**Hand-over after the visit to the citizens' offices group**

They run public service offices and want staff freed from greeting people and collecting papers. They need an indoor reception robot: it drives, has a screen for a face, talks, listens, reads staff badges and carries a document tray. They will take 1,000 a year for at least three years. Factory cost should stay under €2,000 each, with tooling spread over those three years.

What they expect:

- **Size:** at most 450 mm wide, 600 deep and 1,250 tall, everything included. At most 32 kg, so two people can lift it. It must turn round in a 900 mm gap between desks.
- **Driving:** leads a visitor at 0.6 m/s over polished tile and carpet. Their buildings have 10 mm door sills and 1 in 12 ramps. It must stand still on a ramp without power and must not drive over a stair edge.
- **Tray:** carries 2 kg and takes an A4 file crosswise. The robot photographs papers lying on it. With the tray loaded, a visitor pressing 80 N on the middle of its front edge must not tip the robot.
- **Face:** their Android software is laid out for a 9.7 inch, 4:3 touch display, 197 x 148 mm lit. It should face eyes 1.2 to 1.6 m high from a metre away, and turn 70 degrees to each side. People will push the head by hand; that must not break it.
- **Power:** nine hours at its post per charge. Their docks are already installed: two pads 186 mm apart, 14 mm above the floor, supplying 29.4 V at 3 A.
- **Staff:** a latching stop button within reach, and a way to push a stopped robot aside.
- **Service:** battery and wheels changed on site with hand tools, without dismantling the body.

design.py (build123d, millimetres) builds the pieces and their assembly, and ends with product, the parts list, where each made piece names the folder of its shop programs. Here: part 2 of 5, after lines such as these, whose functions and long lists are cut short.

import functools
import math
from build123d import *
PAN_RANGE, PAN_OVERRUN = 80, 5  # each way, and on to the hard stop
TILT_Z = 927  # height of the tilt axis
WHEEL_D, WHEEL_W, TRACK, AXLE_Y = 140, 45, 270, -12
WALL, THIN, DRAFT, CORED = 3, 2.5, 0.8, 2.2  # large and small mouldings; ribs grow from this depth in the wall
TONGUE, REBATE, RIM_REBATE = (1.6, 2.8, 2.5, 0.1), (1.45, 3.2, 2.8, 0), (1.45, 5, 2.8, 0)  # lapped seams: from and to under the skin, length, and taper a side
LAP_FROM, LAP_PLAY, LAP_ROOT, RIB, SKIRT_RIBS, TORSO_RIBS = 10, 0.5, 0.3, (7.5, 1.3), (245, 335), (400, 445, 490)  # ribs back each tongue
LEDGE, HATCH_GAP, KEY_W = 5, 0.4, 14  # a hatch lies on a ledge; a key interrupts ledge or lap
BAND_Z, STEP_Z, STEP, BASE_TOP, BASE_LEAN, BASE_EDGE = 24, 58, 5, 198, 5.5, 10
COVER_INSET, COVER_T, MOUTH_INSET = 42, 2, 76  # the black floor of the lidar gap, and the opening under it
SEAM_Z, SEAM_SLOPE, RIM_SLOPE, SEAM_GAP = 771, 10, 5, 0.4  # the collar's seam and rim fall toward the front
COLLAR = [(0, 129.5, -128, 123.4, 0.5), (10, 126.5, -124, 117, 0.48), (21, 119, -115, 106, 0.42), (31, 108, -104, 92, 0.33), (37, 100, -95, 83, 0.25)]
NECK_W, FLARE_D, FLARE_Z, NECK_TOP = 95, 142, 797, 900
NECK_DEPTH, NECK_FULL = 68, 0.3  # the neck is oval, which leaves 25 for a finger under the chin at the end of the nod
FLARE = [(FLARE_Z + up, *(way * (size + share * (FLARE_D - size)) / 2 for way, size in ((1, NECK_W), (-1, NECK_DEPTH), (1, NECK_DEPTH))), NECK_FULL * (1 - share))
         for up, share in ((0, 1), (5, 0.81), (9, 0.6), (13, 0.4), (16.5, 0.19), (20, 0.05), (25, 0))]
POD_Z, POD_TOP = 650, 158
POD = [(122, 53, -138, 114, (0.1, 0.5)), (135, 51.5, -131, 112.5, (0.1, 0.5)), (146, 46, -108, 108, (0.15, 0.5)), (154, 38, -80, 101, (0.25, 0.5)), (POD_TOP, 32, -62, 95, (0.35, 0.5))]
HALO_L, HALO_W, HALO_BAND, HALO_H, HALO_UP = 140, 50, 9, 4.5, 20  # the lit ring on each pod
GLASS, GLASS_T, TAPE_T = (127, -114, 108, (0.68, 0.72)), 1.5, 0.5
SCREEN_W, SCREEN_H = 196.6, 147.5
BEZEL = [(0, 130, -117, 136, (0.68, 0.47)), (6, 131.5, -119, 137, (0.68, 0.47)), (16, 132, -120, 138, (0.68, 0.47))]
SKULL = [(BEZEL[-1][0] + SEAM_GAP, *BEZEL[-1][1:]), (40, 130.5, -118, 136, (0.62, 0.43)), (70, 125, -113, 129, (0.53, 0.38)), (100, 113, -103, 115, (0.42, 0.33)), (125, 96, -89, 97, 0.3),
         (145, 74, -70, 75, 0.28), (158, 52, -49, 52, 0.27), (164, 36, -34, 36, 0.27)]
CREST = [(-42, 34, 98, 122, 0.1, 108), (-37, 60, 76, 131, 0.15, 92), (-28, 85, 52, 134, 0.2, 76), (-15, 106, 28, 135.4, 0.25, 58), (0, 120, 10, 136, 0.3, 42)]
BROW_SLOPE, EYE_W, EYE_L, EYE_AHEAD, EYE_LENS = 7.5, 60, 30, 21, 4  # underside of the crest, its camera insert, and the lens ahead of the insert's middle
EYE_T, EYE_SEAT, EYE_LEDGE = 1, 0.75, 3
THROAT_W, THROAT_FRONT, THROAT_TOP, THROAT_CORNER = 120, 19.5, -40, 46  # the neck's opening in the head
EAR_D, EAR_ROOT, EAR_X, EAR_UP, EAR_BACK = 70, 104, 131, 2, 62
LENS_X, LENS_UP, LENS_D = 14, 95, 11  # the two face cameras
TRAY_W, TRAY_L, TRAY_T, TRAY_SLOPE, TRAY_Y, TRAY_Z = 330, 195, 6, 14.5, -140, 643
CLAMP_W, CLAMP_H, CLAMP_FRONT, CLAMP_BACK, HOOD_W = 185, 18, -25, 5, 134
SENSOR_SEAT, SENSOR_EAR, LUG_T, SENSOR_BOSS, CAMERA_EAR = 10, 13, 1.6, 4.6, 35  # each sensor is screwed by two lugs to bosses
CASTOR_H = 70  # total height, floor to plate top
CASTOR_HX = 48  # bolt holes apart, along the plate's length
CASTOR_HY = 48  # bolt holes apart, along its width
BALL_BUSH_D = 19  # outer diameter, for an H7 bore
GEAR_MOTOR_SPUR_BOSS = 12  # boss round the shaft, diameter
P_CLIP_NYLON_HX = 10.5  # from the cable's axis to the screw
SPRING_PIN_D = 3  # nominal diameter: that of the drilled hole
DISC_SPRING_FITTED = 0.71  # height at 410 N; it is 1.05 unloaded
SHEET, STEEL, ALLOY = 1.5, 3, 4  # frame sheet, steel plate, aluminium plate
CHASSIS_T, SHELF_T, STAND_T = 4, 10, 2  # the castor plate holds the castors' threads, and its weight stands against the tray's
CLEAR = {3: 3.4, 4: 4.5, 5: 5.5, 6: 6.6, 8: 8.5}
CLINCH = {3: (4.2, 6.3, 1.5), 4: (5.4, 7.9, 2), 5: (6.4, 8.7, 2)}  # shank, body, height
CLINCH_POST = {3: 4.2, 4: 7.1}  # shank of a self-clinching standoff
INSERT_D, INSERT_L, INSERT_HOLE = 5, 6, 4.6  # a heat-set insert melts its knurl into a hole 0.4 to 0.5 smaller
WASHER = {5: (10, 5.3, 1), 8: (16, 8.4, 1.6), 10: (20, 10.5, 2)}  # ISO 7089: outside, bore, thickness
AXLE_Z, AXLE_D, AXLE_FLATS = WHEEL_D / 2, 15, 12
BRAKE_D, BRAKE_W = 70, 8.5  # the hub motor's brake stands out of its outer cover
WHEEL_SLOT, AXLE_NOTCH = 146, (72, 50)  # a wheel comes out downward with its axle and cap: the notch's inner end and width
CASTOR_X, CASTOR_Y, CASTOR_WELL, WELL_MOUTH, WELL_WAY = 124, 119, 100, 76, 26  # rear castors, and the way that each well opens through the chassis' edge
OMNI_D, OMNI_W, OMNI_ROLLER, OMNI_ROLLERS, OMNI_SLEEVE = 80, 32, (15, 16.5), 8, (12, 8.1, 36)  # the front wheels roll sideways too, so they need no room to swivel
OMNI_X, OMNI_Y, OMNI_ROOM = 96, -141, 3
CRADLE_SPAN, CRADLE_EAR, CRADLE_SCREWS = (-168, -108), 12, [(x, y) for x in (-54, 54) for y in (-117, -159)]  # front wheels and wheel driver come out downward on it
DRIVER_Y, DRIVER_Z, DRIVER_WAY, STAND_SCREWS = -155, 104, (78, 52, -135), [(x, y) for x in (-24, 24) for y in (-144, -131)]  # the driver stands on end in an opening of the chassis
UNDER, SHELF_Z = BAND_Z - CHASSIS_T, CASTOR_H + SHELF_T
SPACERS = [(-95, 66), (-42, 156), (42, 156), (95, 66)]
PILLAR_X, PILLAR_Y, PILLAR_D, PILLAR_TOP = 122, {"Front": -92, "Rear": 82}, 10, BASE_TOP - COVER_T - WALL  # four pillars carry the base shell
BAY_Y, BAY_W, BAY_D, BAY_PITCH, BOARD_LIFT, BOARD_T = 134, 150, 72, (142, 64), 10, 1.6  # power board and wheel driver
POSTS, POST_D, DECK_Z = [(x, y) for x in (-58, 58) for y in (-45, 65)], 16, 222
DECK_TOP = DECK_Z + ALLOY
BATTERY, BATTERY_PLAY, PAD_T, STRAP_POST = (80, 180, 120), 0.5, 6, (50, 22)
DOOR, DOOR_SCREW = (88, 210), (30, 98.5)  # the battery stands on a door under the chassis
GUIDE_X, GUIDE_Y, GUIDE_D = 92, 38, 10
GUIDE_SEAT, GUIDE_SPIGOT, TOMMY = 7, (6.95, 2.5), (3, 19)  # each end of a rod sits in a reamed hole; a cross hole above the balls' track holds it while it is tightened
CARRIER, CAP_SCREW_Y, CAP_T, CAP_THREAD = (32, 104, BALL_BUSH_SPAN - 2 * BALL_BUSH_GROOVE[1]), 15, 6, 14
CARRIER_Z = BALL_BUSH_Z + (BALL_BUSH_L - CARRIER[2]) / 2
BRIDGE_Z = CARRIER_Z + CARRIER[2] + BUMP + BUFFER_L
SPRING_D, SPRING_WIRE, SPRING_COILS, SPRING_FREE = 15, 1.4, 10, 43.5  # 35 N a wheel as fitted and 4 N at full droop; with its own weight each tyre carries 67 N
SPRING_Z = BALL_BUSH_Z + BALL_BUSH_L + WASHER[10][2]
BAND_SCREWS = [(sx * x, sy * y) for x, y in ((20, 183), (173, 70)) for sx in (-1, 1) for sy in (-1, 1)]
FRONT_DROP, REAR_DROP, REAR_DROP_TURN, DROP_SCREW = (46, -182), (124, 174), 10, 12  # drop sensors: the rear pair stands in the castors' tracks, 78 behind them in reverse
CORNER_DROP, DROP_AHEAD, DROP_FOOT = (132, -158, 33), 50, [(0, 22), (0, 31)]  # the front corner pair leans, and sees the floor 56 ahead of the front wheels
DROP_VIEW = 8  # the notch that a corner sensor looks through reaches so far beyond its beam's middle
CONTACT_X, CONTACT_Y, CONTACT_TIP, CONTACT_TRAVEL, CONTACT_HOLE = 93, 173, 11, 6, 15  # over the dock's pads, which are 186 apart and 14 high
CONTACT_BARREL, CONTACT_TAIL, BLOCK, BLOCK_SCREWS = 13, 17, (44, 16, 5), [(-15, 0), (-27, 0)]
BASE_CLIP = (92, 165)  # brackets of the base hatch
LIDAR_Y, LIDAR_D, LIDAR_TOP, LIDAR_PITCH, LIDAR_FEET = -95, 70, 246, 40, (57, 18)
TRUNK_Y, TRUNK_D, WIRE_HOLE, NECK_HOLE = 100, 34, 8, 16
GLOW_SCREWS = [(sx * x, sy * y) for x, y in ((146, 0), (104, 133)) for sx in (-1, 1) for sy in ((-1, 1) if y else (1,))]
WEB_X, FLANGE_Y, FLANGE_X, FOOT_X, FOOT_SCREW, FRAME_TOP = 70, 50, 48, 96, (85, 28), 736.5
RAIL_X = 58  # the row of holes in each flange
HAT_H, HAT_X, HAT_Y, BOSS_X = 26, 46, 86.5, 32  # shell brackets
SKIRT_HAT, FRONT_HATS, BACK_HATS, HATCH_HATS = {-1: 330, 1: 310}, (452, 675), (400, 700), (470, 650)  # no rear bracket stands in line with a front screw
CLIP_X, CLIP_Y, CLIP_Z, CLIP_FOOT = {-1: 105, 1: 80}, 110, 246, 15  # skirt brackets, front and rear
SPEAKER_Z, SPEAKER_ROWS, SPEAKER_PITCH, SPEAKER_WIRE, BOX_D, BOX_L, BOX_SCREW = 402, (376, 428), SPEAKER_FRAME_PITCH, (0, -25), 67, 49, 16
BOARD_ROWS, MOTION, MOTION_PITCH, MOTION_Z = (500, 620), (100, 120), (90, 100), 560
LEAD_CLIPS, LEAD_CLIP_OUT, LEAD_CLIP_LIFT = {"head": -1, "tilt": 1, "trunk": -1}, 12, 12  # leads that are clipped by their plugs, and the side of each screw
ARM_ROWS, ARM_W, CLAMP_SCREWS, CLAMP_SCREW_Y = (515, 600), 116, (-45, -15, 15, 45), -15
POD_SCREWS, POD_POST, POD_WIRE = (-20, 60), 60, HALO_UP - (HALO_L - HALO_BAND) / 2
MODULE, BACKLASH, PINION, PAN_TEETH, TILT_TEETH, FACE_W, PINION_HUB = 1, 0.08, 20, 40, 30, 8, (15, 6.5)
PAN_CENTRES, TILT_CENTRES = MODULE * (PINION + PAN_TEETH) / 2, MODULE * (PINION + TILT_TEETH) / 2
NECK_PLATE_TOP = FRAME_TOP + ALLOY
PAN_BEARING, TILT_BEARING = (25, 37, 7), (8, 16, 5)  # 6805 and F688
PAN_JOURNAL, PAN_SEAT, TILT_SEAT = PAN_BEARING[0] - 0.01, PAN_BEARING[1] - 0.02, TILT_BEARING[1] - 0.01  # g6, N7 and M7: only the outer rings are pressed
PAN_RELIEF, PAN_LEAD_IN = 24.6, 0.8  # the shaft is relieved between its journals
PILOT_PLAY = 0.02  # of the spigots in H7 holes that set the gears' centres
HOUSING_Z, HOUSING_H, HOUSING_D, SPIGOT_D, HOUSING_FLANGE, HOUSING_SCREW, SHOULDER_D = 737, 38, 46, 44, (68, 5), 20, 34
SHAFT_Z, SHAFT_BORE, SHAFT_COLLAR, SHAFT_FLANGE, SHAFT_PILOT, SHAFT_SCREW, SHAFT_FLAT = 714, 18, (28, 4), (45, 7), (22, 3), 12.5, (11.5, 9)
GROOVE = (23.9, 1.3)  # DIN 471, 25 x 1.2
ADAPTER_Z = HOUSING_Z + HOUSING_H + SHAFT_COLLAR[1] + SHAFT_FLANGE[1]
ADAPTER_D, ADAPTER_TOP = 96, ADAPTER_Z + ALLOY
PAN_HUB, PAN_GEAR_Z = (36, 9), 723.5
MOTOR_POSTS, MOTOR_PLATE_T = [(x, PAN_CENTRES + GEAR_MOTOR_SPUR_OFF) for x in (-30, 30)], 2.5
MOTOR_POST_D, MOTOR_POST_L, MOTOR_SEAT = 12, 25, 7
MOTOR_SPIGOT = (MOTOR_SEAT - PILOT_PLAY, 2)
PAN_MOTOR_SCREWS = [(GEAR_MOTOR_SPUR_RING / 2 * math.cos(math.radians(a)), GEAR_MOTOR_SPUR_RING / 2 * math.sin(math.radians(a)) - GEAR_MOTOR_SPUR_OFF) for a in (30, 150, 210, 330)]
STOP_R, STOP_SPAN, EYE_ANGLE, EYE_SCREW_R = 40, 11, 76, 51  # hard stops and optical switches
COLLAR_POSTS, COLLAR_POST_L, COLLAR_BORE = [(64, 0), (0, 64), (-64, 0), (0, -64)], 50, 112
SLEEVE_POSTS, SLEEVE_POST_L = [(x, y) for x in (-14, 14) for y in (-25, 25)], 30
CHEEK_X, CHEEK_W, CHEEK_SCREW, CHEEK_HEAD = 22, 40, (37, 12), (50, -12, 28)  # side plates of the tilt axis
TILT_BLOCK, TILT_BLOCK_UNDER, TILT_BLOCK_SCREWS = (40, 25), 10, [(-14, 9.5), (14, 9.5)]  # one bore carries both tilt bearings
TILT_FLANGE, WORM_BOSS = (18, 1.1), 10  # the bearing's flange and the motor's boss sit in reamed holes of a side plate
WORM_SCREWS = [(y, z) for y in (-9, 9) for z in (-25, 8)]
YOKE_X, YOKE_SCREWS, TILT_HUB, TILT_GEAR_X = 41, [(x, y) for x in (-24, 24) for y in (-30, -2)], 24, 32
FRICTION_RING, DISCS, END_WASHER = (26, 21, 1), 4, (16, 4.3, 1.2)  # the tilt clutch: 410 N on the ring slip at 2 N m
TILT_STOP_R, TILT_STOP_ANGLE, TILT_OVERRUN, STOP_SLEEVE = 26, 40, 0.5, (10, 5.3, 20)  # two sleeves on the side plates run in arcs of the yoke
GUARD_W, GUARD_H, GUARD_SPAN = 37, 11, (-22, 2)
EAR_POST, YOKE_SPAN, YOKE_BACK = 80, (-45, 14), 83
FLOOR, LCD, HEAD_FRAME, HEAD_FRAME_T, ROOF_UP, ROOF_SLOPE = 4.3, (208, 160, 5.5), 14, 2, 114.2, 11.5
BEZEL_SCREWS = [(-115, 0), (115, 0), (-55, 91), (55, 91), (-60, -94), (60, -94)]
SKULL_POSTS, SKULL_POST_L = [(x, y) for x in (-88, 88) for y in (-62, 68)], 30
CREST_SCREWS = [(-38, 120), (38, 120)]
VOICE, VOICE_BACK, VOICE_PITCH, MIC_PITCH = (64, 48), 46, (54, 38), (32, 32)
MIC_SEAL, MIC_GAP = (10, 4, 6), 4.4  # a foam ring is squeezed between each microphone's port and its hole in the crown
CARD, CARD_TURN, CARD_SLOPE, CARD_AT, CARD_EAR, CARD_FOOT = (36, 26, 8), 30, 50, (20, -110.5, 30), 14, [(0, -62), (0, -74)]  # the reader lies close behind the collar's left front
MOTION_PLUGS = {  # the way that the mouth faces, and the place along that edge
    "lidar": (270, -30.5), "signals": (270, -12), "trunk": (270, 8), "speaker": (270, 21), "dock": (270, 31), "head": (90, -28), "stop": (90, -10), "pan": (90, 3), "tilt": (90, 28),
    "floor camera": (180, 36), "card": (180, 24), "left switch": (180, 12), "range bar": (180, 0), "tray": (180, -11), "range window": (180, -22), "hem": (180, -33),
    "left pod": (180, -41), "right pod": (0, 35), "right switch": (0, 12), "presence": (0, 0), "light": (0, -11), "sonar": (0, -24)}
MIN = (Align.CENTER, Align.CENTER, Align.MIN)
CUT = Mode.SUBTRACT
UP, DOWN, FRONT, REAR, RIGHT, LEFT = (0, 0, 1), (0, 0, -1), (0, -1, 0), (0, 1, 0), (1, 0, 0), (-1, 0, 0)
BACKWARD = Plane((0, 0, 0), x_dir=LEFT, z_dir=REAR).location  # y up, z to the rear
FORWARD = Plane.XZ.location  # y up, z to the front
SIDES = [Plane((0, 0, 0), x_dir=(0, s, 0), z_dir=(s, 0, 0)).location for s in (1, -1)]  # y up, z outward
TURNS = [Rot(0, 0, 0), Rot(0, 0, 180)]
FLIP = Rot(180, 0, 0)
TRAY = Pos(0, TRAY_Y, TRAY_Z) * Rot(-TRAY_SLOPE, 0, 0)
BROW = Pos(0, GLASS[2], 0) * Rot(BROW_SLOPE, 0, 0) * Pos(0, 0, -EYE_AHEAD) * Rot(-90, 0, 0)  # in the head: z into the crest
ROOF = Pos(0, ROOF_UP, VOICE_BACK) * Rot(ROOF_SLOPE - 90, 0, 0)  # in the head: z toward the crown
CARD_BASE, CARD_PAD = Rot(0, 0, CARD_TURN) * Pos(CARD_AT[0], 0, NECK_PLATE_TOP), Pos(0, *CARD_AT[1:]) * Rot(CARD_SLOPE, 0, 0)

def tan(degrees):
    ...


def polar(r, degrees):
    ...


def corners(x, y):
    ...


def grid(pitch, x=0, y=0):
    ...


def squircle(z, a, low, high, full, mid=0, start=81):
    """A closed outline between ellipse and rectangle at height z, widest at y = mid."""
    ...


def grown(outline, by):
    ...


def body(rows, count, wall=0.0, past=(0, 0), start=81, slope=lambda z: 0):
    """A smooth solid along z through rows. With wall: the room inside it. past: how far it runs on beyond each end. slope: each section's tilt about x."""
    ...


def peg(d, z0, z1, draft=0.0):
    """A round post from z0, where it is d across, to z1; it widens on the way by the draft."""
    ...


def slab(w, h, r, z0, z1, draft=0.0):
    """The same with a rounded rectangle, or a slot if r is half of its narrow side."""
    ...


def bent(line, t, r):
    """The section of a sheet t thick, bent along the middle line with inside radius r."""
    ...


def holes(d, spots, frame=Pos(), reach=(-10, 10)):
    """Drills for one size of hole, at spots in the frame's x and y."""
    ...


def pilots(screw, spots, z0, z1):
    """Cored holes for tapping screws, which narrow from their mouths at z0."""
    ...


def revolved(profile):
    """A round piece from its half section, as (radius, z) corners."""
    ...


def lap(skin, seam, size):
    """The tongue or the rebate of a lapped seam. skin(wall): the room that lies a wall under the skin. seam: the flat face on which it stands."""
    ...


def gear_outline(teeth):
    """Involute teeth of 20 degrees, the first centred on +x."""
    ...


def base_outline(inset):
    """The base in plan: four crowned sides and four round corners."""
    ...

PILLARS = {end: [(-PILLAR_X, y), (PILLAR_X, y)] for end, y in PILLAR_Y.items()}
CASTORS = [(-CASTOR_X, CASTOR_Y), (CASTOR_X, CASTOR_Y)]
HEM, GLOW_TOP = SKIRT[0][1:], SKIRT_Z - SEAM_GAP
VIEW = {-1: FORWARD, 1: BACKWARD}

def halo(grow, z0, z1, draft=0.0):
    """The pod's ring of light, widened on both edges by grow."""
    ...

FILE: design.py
def make_pod():
    seat = WEB_X + SHEET + POD_POST
    with BuildPart() as pod:
        add(body(POD, 14))
        add(body(POD, 14, THIN, (1, -THIN)), mode=CUT)
        add([Pos(0, y) * peg(9, seat, POD_TOP - 1, DRAFT) for y in POD_SCREWS])
        add([Pos(0, y) * peg(INSERT_HOLE, seat, POD_TOP - THIN, -0.55) for y in POD_SCREWS], mode=CUT)
        add(Pos(0, HALO_UP) * halo(0.15, POD_TOP - 0.5, POD_TOP + 1), mode=CUT)
        add(holes(4, [(0, POD_WIRE)], Pos(0, 0, POD_TOP)), mode=CUT)  # for the light's lead
    return pod.part


def make_pod_light():
    with BuildPart() as light:
        add(halo(0, 0, HALO_H + 0.5, 5))
        fillet(light.edges().group_by(Axis.Z)[-1], 1.5)
        add(halo(-1.6, 0, HALO_H - 1.1, 5), mode=CUT)
    return light.part


def clamp_room():
    return Pos(0, CLAMP_FRONT + 40 - 0.1) * slab(2 * HOOD_W, 80, 0, CLAMP_H, 0, 1.5)


def make_tray_cover():
    with BuildPart() as cover:
        with Locations((0, CLAMP_FRONT - THIN - 0.2, TRAY_T + 1)):
            Box(HOOD_W, 46, CLAMP_H + THIN - TRAY_T - 1, align=(Align.CENTER, Align.MIN, Align.MIN))
        draft(cover.faces().filter_by(Axis.Z, reverse=True), Plane.XY.offset(TRAY_T + 1), 1.5)
        fillet(cover.edges().group_by(Axis.Z)[-1].sort_by(Axis.Y)[0], 3)
        add(clamp_room(), mode=CUT)
    return cover.part


def make_speaker_box():
    lugs = grid((SPEAKER_PITCH, SPEAKER_PITCH))
    with BuildPart() as box:
        add(peg(BOX_D, BOX_L, 0, -1))
        with BuildSketch(Plane.XY.offset(BOX_L)):
            with PolarLocations(0, 2, 45, 180):
                SlotCenterToCenter(SPEAKER_PITCH * math.sqrt(2), 9)
        extrude(amount=-THIN)
        add([Pos(x, y) * peg(6.2, BOX_L - 1, BOX_L - 11, -1) for x, y in lugs])
        add(peg(BOX_D - 2 * THIN, BOX_L, THIN, -1), mode=CUT)
        add(pilots(2.9, lugs, BOX_L, BOX_L - 12) + holes(CLEAR[4], [(-BOX_SCREW, 0), (BOX_SCREW, 0)]) + holes(WIRE_HOLE + 0.3, [SPEAKER_WIRE]), mode=CUT)
    return box.part


# ------------------------------------------------------------------------------------------------ collar and neck
def collar_slope(z):
    return SEAM_SLOPE + (RIM_SLOPE - SEAM_SLOPE) * z / COLLAR[-1][0]


def collar_skin(wall=0, past=0):
    """The collar as a solid with its dish and the well for the neck's flare, or the room that lies one wall inside it."""
    top, *rim = COLLAR[-1]
    floor = NECK_PLATE_TOP + COLLAR_POST_L + THIN - min(wall, THIN)
    dish = Solid.make_loft([squircle(FLARE_Z - 2, 64, -64, 64, 0), *(Pos(0, 0, SEAM_Z + top + up) * Rot(RIM_SLOPE, 0, 0) * squircle(0, *grown(rim, out)) for up, out in ((0.4, -1), (3, 3)))], ruled=True)
    with BuildPart() as skin:
        add(Pos(0, 0, SEAM_Z) * body(COLLAR, 7, wall, (past, -wall), slope=collar_slope))
        add(Pos(0, 0, -wall) * dish, mode=CUT)
        add(peg(FLARE_D + 3 + 2 * wall, floor, floor + 30, 1), mode=CUT)
    return skin.part


def make_collar():
    with BuildPart() as collar:
        add(collar_skin())
        add(collar_skin(THIN, 1), mode=CUT)
        add(holes(COLLAR_BORE, [(0, 0)], Pos(0, 0, FLARE_Z)) + holes(CLEAR[4], COLLAR_POSTS, Pos(0, 0, FLARE_Z)), mode=CUT)
    return collar.part


SHELF_UNDER = ADAPTER_TOP + SLEEVE_POST_L


def neck_outline(z, inset=0):
    return squircle(z, *grown(FLARE[-1][1:], -inset))


def flare(wall=0, past=0):
    """The round foot of the neck as a solid, or the room that lies one wall inside it."""
    return body(FLARE, 12, wall, (past, 0))


def make_neck_sleeve():
    foot = FLARE[-1][0]
    lean = (NECK_TOP - foot) * tan(0.6)
    with BuildPart() as sleeve:
        add([flare(), Solid.make_loft([neck_outline(foot), neck_outline(NECK_TOP, lean)])])
        add(flare(THIN, 1) & peg(2 * FLARE_D, FLARE_Z - 1, SHELF_UNDER), mode=CUT)
        add(Solid.make_loft([neck_outline(SHELF_UNDER, WALL + 0.2), neck_outline(NECK_TOP, WALL + 0.2 - lean)]), mode=CUT)
        with BuildSketch(Plane.XY.offset(SHELF_UNDER)):  # two shelves for its screws
            add(Face(neck_outline(0, WALL / 2)))
            Rectangle(NECK_W, CHEEK_W + 2, mode=CUT)
            Rectangle(2 * CHEEK_X - 6, NECK_DEPTH, mode=Mode.INTERSECT)
            with Locations(*SLEEVE_POSTS):
                Circle(CLEAR[3] / 2, mode=CUT)
        extrude(amount=THIN)
    return sleeve.part


# ------------------------------------------------------------------------------------------------ head shells: y up, z back from the glass
def rim_lap(size, play=0):
    """Round the seam behind the bezel: its tongue, or the head shell's rebate. A key at each side interrupts it."""
    seam = Pos(0, 0, BEZEL[-1][0]) * (Face.make_rect(300, 300) - Face.make_rect(300, KEY_W - 2 * play))
    return lap(lambda wall: body(BEZEL, 4, wall, (0, 1), start=0), seam, size)


CAMERA_SCREWS, CAMERA_SEAT = [(-CAMERA_EAR, LENS_UP), (CAMERA_EAR, LENS_UP)], FLOOR + 5.4


def make_bezel():
    with BuildPart() as bezel:
        add(body(BEZEL, 4, start=-81))
        add(body(BEZEL, 4, WALL, (-FLOOR, 1), start=-81), mode=CUT)
        add(Solid.extrude(Face(squircle(-1, *grown(GLASS, 0.3), start=-81)), (0, 0, 1 + GLASS_T + TAPE_T)), mode=CUT)
        add([Pos(x, y) * peg(6, HEAD_FRAME, FLOOR - 1, 1) for x, y in BEZEL_SCREWS] + [Pos(x, y) * peg(SENSOR_BOSS, CAMERA_SEAT, FLOOR - 1, 1) for x, y in CAMERA_SCREWS])
        add(rim_lap(TONGUE))
        add(pilots(2.9, BEZEL_SCREWS, HEAD_FRAME, FLOOR) + pilots(2.2, CAMERA_SCREWS, CAMERA_SEAT, FLOOR - 0.2), mode=CUT)
        with BuildSketch():
            RectangleRounded(LCD[0] + 0.6, LCD[1] + 0.6, 1)
            with Locations((-LENS_X, LENS_UP), (LENS_X, LENS_UP)):
                Circle(LENS_D / 2 + 0.1)
            with Locations(*CREST_SCREWS):
                Circle(CLEAR[4] / 2)
            with Locations((0, 121)):
                SlotOverall(18, 8)  # for the crest camera's lead
        extrude(amount=FLOOR, mode=CUT)
        add(Pos(0, BEZEL[0][3]) * slab(7, 6, 1, 0, 0.3), mode=CUT)  # room for the crest's gate scar
    return bezel.part


def brow(wall=0):
    """All that lies under the crest: the outline of the glass, opening out toward the visitor."""
    return Solid.make_loft([squircle(z, *grown(GLASS, 0.3 + wall - z * tan(BROW_SLOPE)), start=-81) for z in (3, -46)])


def crest_dome(wall=0, past=0):
    """The crest before its underside is cut, or the room that lies one wall inside it."""
    rows = [(z + wall * z / CREST[0][0], a - wall, low, high - wall * (0.3 if k == 0 else 0.9), *rest) for k, (z, a, low, high, *rest) in enumerate(CREST)]
    return body(rows, 10, past=(0, past), start=-81)


def crest_skin(wall=0, past=0):
    return crest_dome(wall, past) - brow(wall)


def eye_opening():
    """The seat of the camera insert, and the hole within its ledge."""
    upright = Pos((BROW * Pos(0, 0, EYE_SEAT)).position) * Rot(-90, 0, 0)
    seat = upright * slab(EYE_W + 0.3, EYE_L + 0.4, 13, -140, 4.5) & BROW * slab(300, 300, 0, EYE_SEAT, -160)
    return seat + upright * slab(EYE_W - 2 * EYE_LEDGE, EYE_L - 2 * EYE_LEDGE, 13 - EYE_LEDGE, -10, 5)


def make_crest():
    inner = crest_dome(THIN / 2, 2)
    with BuildPart() as crest:
        add(crest_skin())
        add(crest_skin(THIN, 1), mode=CUT)
        add([Pos(x, y) * peg(8.4, 0, -45, 0.6) & inner for x, y in CREST_SCREWS])
        add([*(core & inner for core in pilots(4.2, CREST_SCREWS, 0, -35)), eye_opening()], mode=CUT)
    return crest.part


def make_camera_insert():
    with BuildPart() as insert:
        with BuildSketch():
            RectangleRounded(EYE_W, EYE_L, 12.9)
            with Locations((0, EYE_LENS)):
                Circle(4.1, mode=CUT)
        extrude(amount=EYE_T)
    return insert.part


def throat():
    """The opening in which the neck swings, open to the rear."""
    r = THROAT_W / 2
    along = Pos(0, THROAT_TOP - 100) * slab(THROAT_W + 4, 200, THROAT_CORNER, 0, 200)
    return along & Pos(0, 0, THROAT_FRONT + 150) * Rot(90, 0, 0) * slab(THROAT_W, 300, r - 1, 0, 200)


# side: -1 the left half of the head shell, 1 the right one
@functools.cache
def skull_skin(side, wall=0):
    return body(SKULL, 16, wall, (1 if wall else 0, -wall), start=-90 - 9 * side)


def skull_wells(side, grow=0):
    return [Pos(x, y) * peg(7 + 2 * grow, HEAD_FRAME + HEAD_FRAME_T + SKULL_POST_L + THIN - grow, 170, DRAFT) for x, y in SKULL_POSTS if x * side > 0]


def ear_opening(side):
    return Pos(0, EAR_UP, EAR_BACK) * Rot(0, 90 * side, 0) * peg(EAR_D, 100, 200)


def sound_holes(side):
    mouths = [(ROOF * Pos(x, y, BOARD_LIFT + BOARD_T + MIC_GAP)).position for x, y in grid(MIC_PITCH) if x * side > 0]
    return [Pos(p.X, 0, p.Z) * Rot(-90, 0, 0) * peg(2.5, 120, 146) for p in mouths]


def other_side(side):
    return Pos(-100 * side, 0) * slab(200, 400, 0, SKULL[0][0], 250)


def crown_lap(side):
    """Along the middle seam, from the crown to the throat: the left half's tongue, or the right half's rebate."""
    play = LAP_PLAY * (side > 0)
    corner = (0, THROAT_TOP + LAP_FROM - play, SKULL[0][0] + LAP_FROM - play)
    return lap(lambda wall: skull_skin(side, wall), Pos(corner) * SIDES[0] * Pos(100, 100) * Face.make_rect(200, 200), RIM_REBATE if side > 0 else TONGUE)


def head_half(side):
    seat, back = HEAD_FRAME + HEAD_FRAME_T + SKULL_POST_L, SKULL[-1][0]
    with BuildPart() as shell:
        add(skull_skin(side))
        add(skull_skin(side, WALL).cut(*skull_wells(side, THIN)), mode=CUT)
        add([throat(), other_side(side), *skull_wells(side), ear_opening(side), *sound_holes(side)], mode=CUT)
        add(rim_lap(RIM_REBATE, LAP_PLAY), mode=CUT)
        add(crown_lap(side), mode=CUT if side > 0 else Mode.ADD)
        add(holes(CLEAR[3], SKULL_POSTS, reach=(seat - 1, seat + 5)), mode=CUT)
        with BuildSketch(Plane.XY.offset(back)):  # vents
            with Locations((15 * side, 0)):
                with GridLocations(0, 6.5, 1, 7):
                    SlotOverall(17, 3)
        extrude(amount=-WALL - 1, mode=CUT)
    return shell.part


def make_head_shell_left():
    return head_half(-1)


def make_head_shell_right():
    return head_half(1)


def make_microphone_seal():
    return tube(*MIC_SEAL)


EAR_SEAT, EAR_FLOOR, MAGNET = YOKE_X + STEEL + EAR_POST, 1.8, (8, 3)  # a magnet holds each cap on the head of the ear's screw


def make_ear_light():
    with BuildPart() as ear:
        add(peg(EAR_D - 0.4, EAR_ROOT, EAR_X, -0.6))
        fillet(ear.edges().sort_by(Axis.Z)[-1], 2.5)
        add(peg(EAR_D - 4.4, EAR_ROOT, EAR_X - 2, -0.6), mode=CUT)
        add(peg(13, EAR_SEAT, EAR_X - 1, 2))
        add([peg(MAGNET[0] + 1, EAR_SEAT + EAR_FLOOR, EAR_X + 1, 2), peg(CLEAR[4], EAR_SEAT - 1, EAR_X)], mode=CUT)
    return ear.part


def make_ear_cap():
    with BuildPart() as cap:
        Cylinder(EAR_D / 2 - 6, COVER_T, align=MIN)
    return cap.part


def make_face_panel():
    with BuildPart() as panel:
        extrude(Face(squircle(0, *GLASS, start=-81)), GLASS_T, dir=UP)
    return panel.part


def make_face_tape():
    """It carries the panel's rim; within it, the display is bonded to the panel."""
    with BuildPart() as tape:
        with BuildSketch():
            add(Face(squircle(0, *GLASS, start=-81)))
            RectangleRounded(SCREEN_W + 0.6, SCREEN_H + 0.6, 1, mode=CUT)
            with Locations((-LENS_X, LENS_UP), (LENS_X, LENS_UP)):
                Circle(LENS_D / 2 + 0.1, mode=CUT)
        extrude(amount=TAPE_T)
    return tape.part


# ------------------------------------------------------------------------------------------------ chassis and suspension
def drill(d, spots):
    """Round holes in the sketch that is open. A hole at a thread's own diameter is tapped."""
    with Locations(*spots):
        Circle(d / 2, mode=CUT)


DROP_SPOTS = {"front left": Pos(*FRONT_DROP) * TURNS[1], "front right": Pos(-FRONT_DROP[0], FRONT_DROP[1]),
              "rear left": Location(REAR_DROP, -REAR_DROP_TURN), "rear right": Location((-REAR_DROP[0], REAR_DROP[1]), 180 + REAR_DROP_TURN)}
CORNER_SPOTS = {"left corner": Pos(*CORNER_DROP[:2]), "right corner": Pos(-CORNER_DROP[0], CORNER_DROP[1])}
DROP_PAD = Pos(0, 0, CORNER_DROP[2] - BAND_Z) * Rot(-DROP_AHEAD, 0, 0) * Rot(0, 0, 90)  # a corner sensor's seat on its bracket
AXLES = [Pos(0, AXLE_Y) * turn for turn in TURNS]
GUIDES = [(GUIDE_X, -GUIDE_Y), (GUIDE_X, GUIDE_Y)]
CRADLE_X = OMNI_X - OMNI_SLEEVE[2] / 2
CONTACT_SPOTS = {"left": Pos(CONTACT_X, CONTACT_Y), "right": Pos(-CONTACT_X, CONTACT_Y) * TURNS[1]}


def plan_of(frames, spots):
    """Where spots of several frames lie in plan."""
    return [tuple((frame * Pos(x, y)).position)[:2] for frame in frames for x, y in spots]


def make_chassis():
    with BuildPart() as chassis:
        with BuildSketch():
            add(base_outline(6))
            with Locations(DROP_SPOTS["rear left"], DROP_SPOTS["rear right"]):
                Circle(7.5)
            with Locations(Location(CASTORS[1], WELL_WAY), Location(CASTORS[0], 180 - WELL_WAY)):
                Circle(CASTOR_WELL / 2, mode=CUT)
                Rectangle(CASTOR_WELL, WELL_MOUTH, align=(Align.MIN, Align.CENTER), mode=CUT)
            for s, outward in ((1, Align.MIN), (-1, Align.MAX)):
                with Locations((s * TRACK / 2, AXLE_Y)):
                    RectangleRounded(WHEEL_W + 8, WHEEL_SLOT, 6, mode=CUT)
                    RectangleRounded(WHEEL_W / 2 + BRAKE_W + 3, BRAKE_D + 6, 3, align=(outward, Align.CENTER), mode=CUT)
                with Locations((s * AXLE_NOTCH[0], AXLE_Y)):
                    RectangleRounded(TRACK / 2 - AXLE_NOTCH[0], AXLE_NOTCH[1], 4, align=(outward, Align.CENTER), mode=CUT)
                with Locations((s * OMNI_X, OMNI_Y + OMNI_D / 2 + OMNI_ROOM)):
                    RectangleRounded(OMNI_SLEEVE[2] + 4 * STEEL + 1, 2 * OMNI_D, 6, align=(Align.CENTER, Align.MAX), mode=CUT)
                with Locations((s * OMNI_X, CORNER_DROP[1])):
                    RectangleRounded(CORNER_DROP[0] + DROP_VIEW - OMNI_X, OMNI_D, 4, align=(outward, Align.MAX), mode=CUT)  # for the corner drop sensor's beam
                with Locations((s * CRADLE_X, OMNI_Y)):
                    RectangleRounded(32, 19, 4, mode=CUT)  # for the axle's nut
            with Locations((0, DRIVER_WAY[2])):
                RectangleRounded(*DRIVER_WAY[:2], 4, mode=CUT)
            RectangleRounded(BATTERY[0] + 2 * BATTERY_PLAY, BATTERY[1] + 2 * BATTERY_PLAY, 5, mode=CUT)
            drill(CONTACT_HOLE, plan_of(CONTACT_SPOTS.values(), [(0, 0)]))
            drill(CLINCH[5][0], SPACERS + CRADLE_SCREWS)
            drill(GUIDE_SEAT, plan_of(AXLES, GUIDES))
            drill(CLEAR[6], POSTS)
            drill(CLINCH[4][0], corners(*DOOR_SCREW))
            drill(CLEAR[4], BAND_SCREWS + corners(*STRAP_POST) + PILLARS["Front"])
            drill(8, plan_of(DROP_SPOTS.values(), [(0, 0)]))
            drill(3, plan_of(DROP_SPOTS.values(), [(-DROP_SCREW, 0)]) + plan_of(CORNER_SPOTS.values(), DROP_FOOT) + plan_of(CONTACT_SPOTS.values(), BLOCK_SCREWS))
        extrude(amount=CHASSIS_T)
    return chassis.part

def make_drop_bracket():
    t = STAND_T
    tip = (DROP_PAD * Pos(-DROP_SCREW - 4.5, 0, -t / 2)).position
    knee = tip.Y + (tip.Z - t / 2) / tan(DROP_AHEAD)
    with BuildPart() as bracket:
        extrude(Plane.YZ * bent([(DROP_FOOT[1][1] + 5, t / 2), (knee, t / 2), (tip.Y, tip.Z)], t, t), 7.5, both=True)
        add(holes(CLEAR[3], DROP_FOOT) + holes(8, [(0, 0)], DROP_PAD, (-3, 1)) + holes(3, [(-DROP_SCREW, 0)], DROP_PAD), mode=CUT)
    return bracket.part


def make_front_cradle():
    """Its two ears carry the front wheels' axle bolts, and its floor shuts the driver's opening."""
    ear, floor, top, (front, back) = CRADLE_X - STEEL / 2, -STEEL / 2, OMNI_D / 2 + CRADLE_EAR - UNDER, CRADLE_SPAN
    with BuildPart() as cradle:
        extrude(Pos(0, front) * (Plane.XZ * bent([(-ear, top), (-ear, floor), (ear, floor), (ear, top)], STEEL, STEEL)), back - front, dir=REAR)
        fillet(cradle.edges().group_by(Axis.Z)[-1].filter_by(Axis.X), CRADLE_EAR)
        add(holes(CLEAR[5], CRADLE_SCREWS) + holes(CLEAR[4], STAND_SCREWS), mode=CUT)
        add(holes(8.2, [(OMNI_Y, OMNI_D / 2 - UNDER)], SIDES[0], (-OMNI_X, OMNI_X)), mode=CUT)
    return cradle.part


DRIVER = Plane((0, DRIVER_Y, DRIVER_Z), x_dir=UP, z_dir=REAR).location


def make_driver_stand():
    t, base = STAND_T, Pos(0, 0, -UNDER)
    line = [(STAND_SCREWS[1][1] + 8, t / 2), (DRIVER_Y - t / 2, t / 2), (DRIVER_Y - t / 2, DRIVER_Z + BAY_W / 2 + 2 - UNDER)]
    with BuildPart() as stand:
        extrude(Plane.YZ * bent(line, t, t), BAY_D / 2 + 1, both=True)
        add(holes(CLINCH[4][0], STAND_SCREWS) + holes(CLINCH[3][0], grid(BAY_PITCH), base * DRIVER), mode=CUT)
    return stand.part


POWER_HOLES = [(k * BAY_PITCH[0] / 2, s * BAY_PITCH[1] / 2) for k in (-1, 0, 1) for s in (-1, 1)]
CASTOR_SCREWS = [spot for x, y in CASTORS for spot in grid((CASTOR_HY, CASTOR_HX), x, y)]
CLIP_SCREWS = [(x, CLIP_Y - CLIP_FOOT) for x in (-7, 7)]
BASE_CLIPS = [Pos(s * BASE_CLIP[0], BASE_CLIP[1] - CLIP_Y, SHELF_Z) for s in (-1, 1)]


def make_castor_plate():
    """The rear castors are screwed to it from below, and the power board stands on it."""
    half = [(52, 96), (82, 78), (82, 56), (104, 56), (110, 70), (156, 78), (157, 146), (108, 165), (74, 171)]
    with BuildPart() as plate:
        with BuildSketch() as plan:
            Polygon(*half, *[(-x, y) for x, y in half[::-1]], align=None)
            fillet(plan.vertices(), 6)
            drill(6, CASTOR_SCREWS)
            drill(CLEAR[5], SPACERS)
            drill(3, [(x, BAY_Y + y) for x, y in POWER_HOLES])
            drill(4, plan_of(BASE_CLIPS, CLIP_SCREWS))
            drill(CLEAR[4], PILLARS["Rear"])
        extrude(amount=SHELF_T)
    return plate.part


SPACER_D, SPACER_WALL, SPACER_L = 10, 2, CASTOR_H - BAND_Z
POST_L, GUIDE_L = DECK_Z - BAND_Z, BRIDGE_Z - BAND_Z
PILLAR_L = {"Front": PILLAR_TOP - BAND_Z, "Rear": PILLAR_TOP - SHELF_Z}
THREAD_DEPTH = {4: 10, 5: 12, 6: 16}
TAP_DRILL = {3: 2.5, 4: 3.3, 5: 4.2, 6: 5}


def make_castor_spacer():
    return tube(SPACER_D, SPACER_D - 2 * SPACER_WALL, SPACER_L)


def tube(d, bore, length):
    with BuildPart() as piece:
        Cylinder(d / 2, length, align=MIN)
        Cylinder(bore / 2, length, align=MIN, mode=CUT)
    return piece.part


def blind_thread(d):
    """A tapped hole from z = 0 upward, drilled 4 beyond its thread."""
    deep, core = THREAD_DEPTH[d], TAP_DRILL[d] / 2
    return revolved([(0, 0), (d / 2, 0), (d / 2, deep), (core, deep), (core, deep + 4), (0, deep + 4 + core * tan(31))])


def rod(d, length, *bores):
    """A rod with chamfered ends, less its bores."""
    with BuildPart() as piece:
        Cylinder(d / 2, length, align=MIN)
        chamfer(piece.edges().filter_by(GeomType.CIRCLE), 0.5)
        add(list(bores), mode=CUT)
    return piece.part


def make_post():
    return rod(POST_D, POST_L, blind_thread(6), Pos(0, 0, POST_L) * FLIP * blind_thread(6))


def make_pillar(end):
    return rod(PILLAR_D, PILLAR_L[end], blind_thread(4), Pos(0, 0, PILLAR_L[end]) * FLIP * blind_thread(4))


def shouldered(d, length, spigot):
    """A rod that is length long between its shoulders, with a spigot (diameter, length) beyond each."""
    r, (tip, out) = d / 2, spigot
    end = [(0, -out), (tip / 2 - 0.3, -out), (tip / 2, 0.3 - out), (tip / 2, 0), (r - 0.4, 0), (r, 0.4)]
    return revolved(end + [(x, length - z) for x, z in end[::-1]])


def make_guide_rod():
    out = GUIDE_SPIGOT[1]
    with BuildPart() as guide:
        add(shouldered(GUIDE_D, GUIDE_L, GUIDE_SPIGOT))
        add([Pos(0, 0, -out) * blind_thread(5), Pos(0, 0, GUIDE_L + out) * FLIP * blind_thread(5), *holes(TOMMY[0], [(0, GUIDE_L - TOMMY[1])], SIDES[0])], mode=CUT)
    return guide.part


AXLE_FLOOR = CARRIER_Z + CARRIER[2] - AXLE_Z - AXLE_FLATS / 2


def make_wheel_carrier():
    """It is fitted with its slot downward, so that the axle cap is undone from below."""
    top = CARRIER[2]
    with BuildPart() as carrier:
        Box(*CARRIER, align=MIN)
        with Locations((0, 0, AXLE_FLOOR)):
            Box(CARRIER[0], AXLE_D + 0.2, top, align=MIN, mode=CUT)
        with Locations((0, -GUIDE_Y, top), (0, GUIDE_Y, top)):
            CounterSinkHole(BALL_BUSH_D / 2, BALL_BUSH_D / 2 + 0.4, counter_sink_angle=90)
        with Locations((0, -CAP_SCREW_Y, top), (0, CAP_SCREW_Y, top)):
            Hole(5 / 2, CAP_THREAD)
            Hole(TAP_DRILL[5] / 2, CAP_THREAD + 4)
    return carrier.part


def make_axle_cap():
    with BuildPart() as cap:
        with BuildSketch():
            RectangleRounded(CARRIER[0] - 4, 2 * CAP_SCREW_Y + 18, 4)
            drill(CLEAR[5], [(0, -CAP_SCREW_Y), (0, CAP_SCREW_Y)])
        extrude(amount=CAP_T)
    return cap.part


def make_spring():
    return tube(SPRING_D, SPRING_D - 2 * SPRING_WIRE, BRIDGE_Z - SPRING_Z)


def make_spring_bridge():
    with BuildPart() as bridge:
        with BuildSketch():
            SlotCenterToCenter(2 * GUIDE_Y, 22, rotation=90)
            drill(GUIDE_SEAT, [(0, -GUIDE_Y), (0, GUIDE_Y)])
            drill(CLEAR[4], [(0, 0)])
        extrude(amount=STEEL)
    return bridge.part


def make_battery_strap():
    end = BATTERY[1] / 2 + BATTERY_PLAY + SHEET / 2
    with BuildPart() as strap:
        extrude(Plane.YZ * bent([(-end, -16), (-end, SHEET / 2), (end, SHEET / 2), (end, -16)], SHEET, SHEET), 30, both=True)
        with BuildSketch():
            RectangleRounded(2 * STRAP_POST[0] + 16, 2 * STRAP_POST[1] + 16, 5)
            drill(CLEAR[4], corners(*STRAP_POST))
        extrude(amount=SHEET)
    return strap.part


def make_battery_pad():
    return slab(56, 150, 4, 0, PAD_T)  # squeezed to 4


def make_battery_door():
    with BuildPart() as door:
        with BuildSketch():
            RectangleRounded(*DOOR, 8)
            drill(CLEAR[4], corners(*DOOR_SCREW))
        extrude(amount=SHEET)
    return door.part


def make_contact_block():
    """It insulates a charge contact from the chassis."""
    with BuildPart() as block:
        with BuildSketch():
            with Locations((10 - BLOCK[0] / 2, 0)):
                RectangleRounded(*BLOCK[:2], 6)
            drill(CLEAR[3], BLOCK_SCREWS)
            drill(CLEAR[8], [(0, 0)])
        extrude(amount=BLOCK[2])
    return block.part


# ------------------------------------------------------------------------------------------------ deck and frame
SKIRT_CLIPS = {side: [Pos(s * CLIP_X[side], 0, DECK_TOP) * TURNS[side < 0] for s in (-1, 1)] for side in VIEW}
GLOW_WIRE = (0, 154)


def make_deck():
    with BuildPart() as deck:
        with BuildSketch():
            add(Face(squircle(0, *grown(HEM, -4.5))))
            drill(CLEAR[6], POSTS)
            drill(LIDAR_D + 3, [(0, LIDAR_Y)])
            drill(TRUNK_D, [(0, TRUNK_Y)])
            drill(CLINCH[5][0], corners(*FOOT_SCREW))
            drill(4, [(x, LIDAR_Y + y) for x, y in corners(*LIDAR_FEET)] + plan_of(SKIRT_CLIPS[-1] + SKIRT_CLIPS[1], CLIP_SCREWS))
            drill(3, GLOW_SCREWS)
            drill(WIRE_HOLE, [GLOW_WIRE])
        extrude(amount=ALLOY)
    return deck.part


LIDAR_SHEET = 2


def make_lidar_bracket():
    t, leg, end = LIDAR_SHEET, LIDAR_D / 2 + 8, LIDAR_FEET[0] + 9
    top = LIDAR_TOP - DECK_TOP + t / 2
    with BuildPart() as bracket:
        extrude(Plane.XZ * bent([(-end, t / 2), (-leg, t / 2), (-leg, top), (leg, top), (leg, t / 2), (end, t / 2)], t, t), 28, both=True)
        add(holes(CLEAR[4], corners(*LIDAR_FEET)) + holes(CLEAR[3], grid((LIDAR_PITCH, LIDAR_PITCH)), Pos(0, 0, top)), mode=CUT)
    return bracket.part


def make_skirt_bracket():
    with BuildPart() as bracket:
        extrude(Plane.YZ * bent([(CLIP_Y - 24, SHEET / 2), (CLIP_Y - SHEET / 2, SHEET / 2), (CLIP_Y - SHEET / 2, CLIP_Z - DECK_TOP + 9)], SHEET, SHEET), 14, both=True)
        add(holes(CLEAR[4], CLIP_SCREWS) + holes(CLINCH[4][0], [(0, CLIP_Z - DECK_TOP)], BACKWARD, (100, 120)), mode=CUT)
    return bracket.part


def make_upright():
    web, flange, half = WEB_X + SHEET / 2, FLANGE_Y - SHEET / 2, SHEET / 2
    rows = {*SKIRT_HAT.values(), *FRONT_HATS, *BACK_HATS, *HATCH_HATS, *SPEAKER_ROWS, *BOARD_ROWS}
    with BuildPart() as upright:
        extrude(Pos(0, 0, DECK_TOP + 18) * bent([(FLANGE_X, -flange), (web, -flange), (web, flange), (FLANGE_X, flange)], SHEET, SHEET), FRAME_TOP - DECK_TOP - 36, dir=UP)
        extrude(Plane.XZ * bent([(FOOT_X, DECK_TOP + half), (web, DECK_TOP + half), (web, FRAME_TOP - half), (FOOT_X, FRAME_TOP - half)], SHEET, SHEET), 42, both=True)
        add(holes(CLINCH[4][0], [(RAIL_X, z) for z in rows], FORWARD, (-60, 60)) + holes(CLINCH[5][0], [(RAIL_X, z) for z in ARM_ROWS], FORWARD, (-60, 60)), mode=CUT)
        feet = [(FOOT_SCREW[0], s * FOOT_SCREW[1]) for s in (-1, 1)]
        add(holes(CLEAR[5], feet, Pos(0, 0, DECK_TOP)) + holes(CLINCH[5][0], feet, Pos(0, 0, FRAME_TOP)), mode=CUT)
        with BuildSketch(Plane.YZ.offset(WEB_X)):
            with Locations((0, 310), (0, 420), (0, 530)):
                RectangleRounded(52, 80, 12)
            with Locations(*[(0, POD_Z + z) for z in POD_SCREWS]):
                Circle(CLEAR[4] / 2)
        extrude(amount=SHEET, mode=CUT)
    return upright.part


def make_shell_bracket():
    foot, crown, end = FLANGE_Y + SHEET / 2, HAT_Y - SHEET / 2, RAIL_X + 10
    with BuildPart() as bracket:
        extrude(bent([(-end, foot), (-HAT_X, foot), (-HAT_X, crown), (HAT_X, crown), (HAT_X, foot), (end, foot)], SHEET, SHEET), HAT_H / 2, both=True)
        add(holes(CLEAR[4], [(-RAIL_X, 0), (RAIL_X, 0)], BACKWARD, (40, 60)) + holes(CLINCH[4][0], [(-BOSS_X, 0), (BOSS_X, 0)], BACKWARD, (80, 90)), mode=CUT)
    return bracket.part


def make_speaker_plate():
    with BuildPart() as plate:
        with BuildSketch():
            RectangleRounded(2 * RAIL_X + 20, SPEAKER_ROWS[1] - SPEAKER_ROWS[0] + 20, 5)
            drill(CLEAR[4], corners(RAIL_X, SPEAKER_ROWS[1] - SPEAKER_Z))
            drill(CLINCH[4][0], [(-BOX_SCREW, 0), (BOX_SCREW, 0)])
            drill(WIRE_HOLE, [SPEAKER_WIRE])
        extrude(amount=SHEET)
    return plate.part


def mouth(name, out=0):
    """The middle of a side-entry plug's mouth on the edge of the motion board, or a point further out on its lead."""
    facing, along = MOTION_PLUGS[name]
    x, y = polar(1, facing)
    return (along, round(y) * (MOTION[1] / 2 + out)) if facing % 180 else (round(x) * (MOTION[0] / 2 + out), along)


LEAD_CLIP_SPOTS = [Pos(*mouth(name, LEAD_CLIP_OUT)) * TURNS[side < 0] for name, side in LEAD_CLIPS.items()]
LEAD_CLIP_SCREWS = plan_of(LEAD_CLIP_SPOTS, [(P_CLIP_NYLON_HX, 0)])


def make_board_plate():
    with BuildPart() as plate:
        with BuildSketch():
            RectangleRounded(2 * RAIL_X + 20, BOARD_ROWS[1] - BOARD_ROWS[0] + 12, 5)
            RectangleRounded(2 * HAT_X - 2, MOTION[1] + 2 * LEAD_CLIP_OUT + 16, 3)
            drill(CLINCH_POST[4], LEAD_CLIP_SCREWS)
            drill(CLEAR[4], corners(RAIL_X, BOARD_ROWS[1] - MOTION_Z))
            drill(CLINCH_POST[3], grid(MOTION_PITCH))
            RectangleRounded(60, 70, 10, mode=CUT)
        extrude(amount=SHEET)
    return plate.part


# ------------------------------------------------------------------------------------------------ tray
def make_tray_arm():
    flange, tip = -FLANGE_Y - ALLOY / 2, (TRAY * Pos(0, CLAMP_FRONT, -ALLOY / 2)).position
    knee = tip.Z - (flange - tip.Y) * tan(TRAY_SLOPE)
    with BuildPart() as arm:
        extrude(Plane.YZ * bent([(flange, ARM_ROWS[0]), (flange, knee), (tip.Y, tip.Z)], ALLOY, ALLOY), ARM_W / 2, both=True)
        with BuildSketch(Plane.XZ.offset(FLANGE_Y)):
            with Locations((0, sum(ARM_ROWS) / 2)):
                RectangleRounded(2 * RAIL_X + 22, ARM_ROWS[1] - ARM_ROWS[0] + 18, 5)
        extrude(amount=ALLOY)
        add(holes(CLEAR[5], [(x, z) for x in (-RAIL_X, RAIL_X) for z in ARM_ROWS], FORWARD, (40, 60)), mode=CUT)
        add(holes(CLEAR[4], [(x, CLAMP_SCREW_Y) for x in CLAMP_SCREWS], TRAY), mode=CUT)
    return arm.part


def make_tray():
    with BuildPart() as tray:
        with BuildSketch():
            with Locations((0, -1.5 - TRAY_L / 2)):
                RectangleRounded(TRAY_W, TRAY_L, 12)
            drill(5, [(x, CLAMP_SCREW_Y) for x in CLAMP_SCREWS])
        extrude(amount=TRAY_T)
    return tray.part


CLAMP_SECTION = [(CLAMP_FRONT, TRAY_T), (1, TRAY_T), (1, 0.4), (CLAMP_BACK, 0.4), (CLAMP_BACK, CLAMP_H), (CLAMP_FRONT + 1.5, CLAMP_H), (CLAMP_FRONT, CLAMP_H - 1.5)]
CLAMP_WIRE_Z = 3.2


def make_tray_clamp():
    with BuildPart() as clamp:
        with BuildSketch(Plane.YZ):
            Polygon(*CLAMP_SECTION, align=None)
        extrude(amount=CLAMP_W / 2, both=True)
        add(holes(4, [(x, CLAMP_SCREW_Y) for x in CLAMP_SCREWS], reach=(0, CLAMP_H)) + holes(3, [(0, CLAMP_WIRE_Z)], BACKWARD, (0, 6)), mode=CUT)
    return clamp.part


# ------------------------------------------------------------------------------------------------ pan axis
STOP_POSTS = [polar(STOP_R, -90 + s * (PAN_RANGE + PAN_OVERRUN + STOP_SPAN)) for s in (-1, 1)]
EYE_ANGLES = [-90 - EYE_ANGLE, -90 + EYE_ANGLE]
NECK_WIRES = [(x, 50) for x in (52, -52)]


def make_neck_plate():
    with BuildPart() as plate:
        with BuildSketch():
            RectangleRounded(2 * FOOT_X, 144, 24)
            drill(SPIGOT_D, [(0, 0)])
            drill(MOTOR_SEAT, MOTOR_POSTS)
            drill(CLEAR[5], corners(*FOOT_SCREW))
            drill(4, corners(HOUSING_SCREW, HOUSING_SCREW) + COLLAR_POSTS + STOP_POSTS + plan_of([CARD_BASE], CARD_FOOT))
            drill(3, [polar(EYE_SCREW_R, a) for a in EYE_ANGLES])
            drill(NECK_HOLE, NECK_WIRES)
        extrude(amount=ALLOY)
    return plate.part


CARD_SCREWS = [(-CARD_EAR, 0), (CARD_EAR, 0)]


def make_card_bracket():
    knee, tip = ((CARD_PAD * Pos(0, y, -SHEET / 2)).position for y in (-14, 0))
    with BuildPart() as bracket:
        extrude(Plane.YZ * bent([(CARD_FOOT[0][1] + 6, SHEET / 2), (knee.Y, SHEET / 2), (knee.Y, knee.Z), (tip.Y, tip.Z)], SHEET, SHEET), 8, both=True)
        with BuildSketch(Plane(CARD_PAD)):
            RectangleRounded(2 * CARD_EAR + 10, 12, 3)
            drill(CLEAR[3], CARD_SCREWS)
        extrude(amount=-SHEET)
        add(holes(CLEAR[4], CARD_FOOT), mode=CUT)
    return bracket.part


def make_pan_motor_plate():
    with BuildPart() as plate:
        with BuildSketch():
            with Locations((0, MOTOR_POSTS[0][1])):
                RectangleRounded(76, 42, 7)
            drill(GEAR_MOTOR_SPUR_BOSS + PILOT_PLAY, [(0, PAN_CENTRES)])
            drill(CLEAR[3], [(x, PAN_CENTRES - y) for x, y in PAN_MOTOR_SCREWS])
            drill(MOTOR_SEAT, MOTOR_POSTS)
        extrude(amount=MOTOR_PLATE_T)
    return plate.part


def make_motor_post():
    out = MOTOR_SPIGOT[1]
    with BuildPart() as post:
        add(shouldered(MOTOR_POST_D, MOTOR_POST_L, MOTOR_SPIGOT))
        add([Pos(0, 0, -out) * blind_thread(5), Pos(0, 0, MOTOR_POST_L + out) * FLIP * blind_thread(5)], mode=CUT)
    return post.part


FLANGE_UNDER = NECK_PLATE_TOP - HOUSING_Z


def make_pan_housing():
    seat, wide, top, flange = PAN_SEAT / 2, PAN_BEARING[2], HOUSING_H, FLANGE_UNDER + HOUSING_FLANGE[1]
    spigot = (SPIGOT_D - PILOT_PLAY) / 2
    with BuildPart() as housing:
        add(revolved([(seat + 0.4, 0), (spigot - 0.5, 0), (spigot, 0.5), (spigot, FLANGE_UNDER), (HOUSING_FLANGE[0] / 2, FLANGE_UNDER), (HOUSING_FLANGE[0] / 2, flange),
                      (HOUSING_D / 2, flange), (HOUSING_D / 2, top - 0.5), (HOUSING_D / 2 - 0.5, top), (seat + 0.4, top), (seat, top - 0.4), (seat, top - wide),
                      (SHOULDER_D / 2, top - wide), (SHOULDER_D / 2, wide), (seat, wide), (seat, 0.4)]))
        add(holes(CLEAR[4], corners(HOUSING_SCREW, HOUSING_SCREW)), mode=CUT)
    return housing.part


SHAFT_GROOVE, SHAFT_SHOULDER, SHAFT_FACE = HOUSING_Z - SHAFT_Z, HOUSING_Z + HOUSING_H - SHAFT_Z, ADAPTER_Z - SHAFT_Z
SHAFT_L = SHAFT_FACE + SHAFT_PILOT[1]
RELIEF_FROM, RELIEF_TO = SHAFT_GROOVE + PAN_BEARING[2], SHAFT_SHOULDER - PAN_BEARING[2]
SHAFT_WAIST = [(PAN_JOURNAL, RELIEF_FROM), (PAN_RELIEF, RELIEF_FROM + PAN_LEAD_IN), (PAN_RELIEF, RELIEF_TO - PAN_LEAD_IN), (PAN_JOURNAL, RELIEF_TO)]


def make_pan_shaft():
    r, bore, flange = PAN_JOURNAL / 2, SHAFT_BORE / 2, SHAFT_SHOULDER + SHAFT_COLLAR[1]
    with BuildPart() as shaft:
        add(revolved([(bore, 0), (r - 0.8, 0), (r, 0.8), (r, SHAFT_GROOVE - GROOVE[1]), (GROOVE[0] / 2, SHAFT_GROOVE - GROOVE[1]), (GROOVE[0] / 2, SHAFT_GROOVE), (r, SHAFT_GROOVE),
                      *((d / 2, z) for d, z in SHAFT_WAIST),
                      (r, SHAFT_SHOULDER), (SHAFT_COLLAR[0] / 2, SHAFT_SHOULDER), (SHAFT_COLLAR[0] / 2, flange), (SHAFT_FLANGE[0] / 2, flange), (SHAFT_FLANGE[0] / 2, SHAFT_FACE),
                      (SHAFT_PILOT[0] / 2, SHAFT_FACE), (SHAFT_PILOT[0] / 2, SHAFT_L - 0.4), (SHAFT_PILOT[0] / 2 - 0.4, SHAFT_L), (bore, SHAFT_L)]))
        with Locations((SHAFT_FLAT[0], 0, 0)):
            Box(5, 20, SHAFT_FLAT[1], align=(Align.MIN, Align.CENTER, Align.MIN), mode=CUT)
        add(holes(4, corners(SHAFT_SCREW, SHAFT_SCREW), reach=(flange, SHAFT_FACE)), mode=CUT)
    return shaft.part


def gear(teeth, hub, bore, set_screw=0):
    """A spur gear on a hub (diameter, length) that stands on z = 0; the set screw lies along +x."""
    with BuildPart() as wheel:
        Cylinder(hub[0] / 2, hub[1], align=MIN)
        extrude(Pos(0, 0, hub[1]) * gear_outline(teeth), FACE_W, dir=UP)
        add(peg(bore, -1, 30), mode=CUT)
        if set_screw:
            add(Pos(0, 0, hub[1] / 2) * SIDES[0] * peg(set_screw, 0, hub[0]), mode=CUT)
    return wheel.part


PINION_BORE, PAN_BORE, TILT_BORE = 6, 25.05, 8.05


def make_pinion():
    return gear(PINION, PINION_HUB, PINION_BORE, 3)


def make_pan_wheel():
    return gear(PAN_TEETH, PAN_HUB, PAN_BORE, 4)


def make_neck_adapter():
    with BuildPart() as adapter:
        with BuildSketch():
            Circle(ADAPTER_D / 2)
            drill(SHAFT_PILOT[0] + 0.3, [(0, 0)])
            drill(CLEAR[4], corners(SHAFT_SCREW, SHAFT_SCREW))
            drill(4, [*corners(*CHEEK_SCREW), (0, -STOP_R)])
            drill(3, SLEEVE_POSTS)
        extrude(amount=ALLOY)
    return adapter.part


# ------------------------------------------------------------------------------------------------ tilt axis and head frame
TILT_STOPS = [polar(TILT_STOP_R, 90 + s * TILT_STOP_ANGLE) for s in (1, -1)]  # ahead of the axis, as each side sees it
FLANGE_SEAT, WORM_SEAT, FOOT_HOLE = TILT_FLANGE[0] + PILOT_PLAY, WORM_BOSS + PILOT_PLAY, 5  # the feet's holes take up the bends' scatter


def make_side_plate():
    leg, axis, (wide, low, high) = CHEEK_X + STEEL / 2, TILT_Z - ADAPTER_TOP, CHEEK_HEAD
    with BuildPart() as plate:
        extrude(Plane.XZ * bent([(CHEEK_SCREW[0] + 7, STEEL / 2), (leg, STEEL / 2), (leg, axis)], STEEL, STEEL), CHEEK_W / 2, both=True)
        add(Pos(0, 0, axis + (low + high) / 2) * SIDES[0] * slab(wide, high - low, 8, CHEEK_X, CHEEK_X + STEEL))
        add(holes(FOOT_HOLE, [(CHEEK_SCREW[0], s * CHEEK_SCREW[1]) for s in (-1, 1)]), mode=CUT)
        with BuildSketch(Plane.YZ.offset(CHEEK_X)):
            with Locations((0, axis)):
                Circle(FLANGE_SEAT / 2)
                with Locations(*TILT_BLOCK_SCREWS):
                    Circle(CLEAR[4] / 2)
                with Locations(*TILT_STOPS):
                    Circle(CLINCH[5][0] / 2)
            with Locations((0, axis - TILT_CENTRES)):
                Circle(WORM_SEAT / 2)
                with Locations(*WORM_SCREWS):
                    Circle(CLEAR[3] / 2)
            with Locations((0, 46)):
                SlotOverall(50, 18, rotation=90)
        extrude(amount=STEEL, mode=CUT)
    return plate.part


def make_tilt_block():
    wide, high = TILT_BLOCK
    with BuildPart() as block:
        with Locations((0, high / 2 - TILT_BLOCK_UNDER)):
            Box(wide, high, 2 * CHEEK_X)
        with Locations(Pos(0, 0, CHEEK_X), FLIP * Pos(0, 0, CHEEK_X) * TURNS[1]):
            CounterSinkHole(TILT_SEAT / 2, TILT_SEAT / 2 + 0.3, counter_sink_angle=90)
            with Locations(*TILT_BLOCK_SCREWS):
                Hole(4 / 2, THREAD_DEPTH[4])
                Hole(TAP_DRILL[4] / 2, THREAD_DEPTH[4] + 4)
    return block.part


def make_gear_guard():
    """It shuts the tilt gears' mesh in on both sides; the yoke's leg covers it."""
    side, (low, high) = (GUARD_W - SHEET) / 2, GUARD_SPAN
    with BuildPart() as guard:
        extrude(Pos(0, low) * (Plane.XZ * bent([(-side, GUARD_H), (-side, SHEET / 2), (side, SHEET / 2), (side, GUARD_H)], SHEET, SHEET)), high - low, dir=REAR)
        add(holes(20, [(0, 0)]) + holes(PINION_HUB[0] + 1.4, [(0, -TILT_CENTRES)]) + holes(CLEAR[3], WORM_SCREWS[1::2], Pos(0, -TILT_CENTRES)), mode=CUT)
    return guard.part


BEARING_FACE = CHEEK_X + TILT_FLANGE[1]  # outside of the F688's flange
TILT_NOSE, TILT_BOSS, TILT_TEETH_Z = (10.5, 4), (FRICTION_RING[1] - 0.1, 0.6), TILT_GEAR_X - BEARING_FACE
TILT_WHEEL_L, CROSS_PIN_Z = TILT_TEETH_Z + FACE_W + TILT_BOSS[1], (TILT_NOSE[1] + TILT_TEETH_Z) / 2
DISCS_X = YOKE_X + STEEL + WASHER[8][2]
TILT_PIN_FROM, TILT_PIN_TO = -YOKE_X - STEEL - 2, DISCS_X + DISCS * DISC_SPRING_FITTED  # the idle leg floats on its end; the other end sets the clutch's springs
TILT_PIN_L, TILT_PIN_HOLE = TILT_PIN_TO - TILT_PIN_FROM, BEARING_FACE + CROSS_PIN_Z - TILT_PIN_FROM


def make_tilt_pin():
    return rod(TILT_BEARING[0], TILT_PIN_L, Pos(0, 0, TILT_PIN_L) * FLIP * blind_thread(4), *holes(SPRING_PIN_D, [(0, TILT_PIN_HOLE)], SIDES[0]))
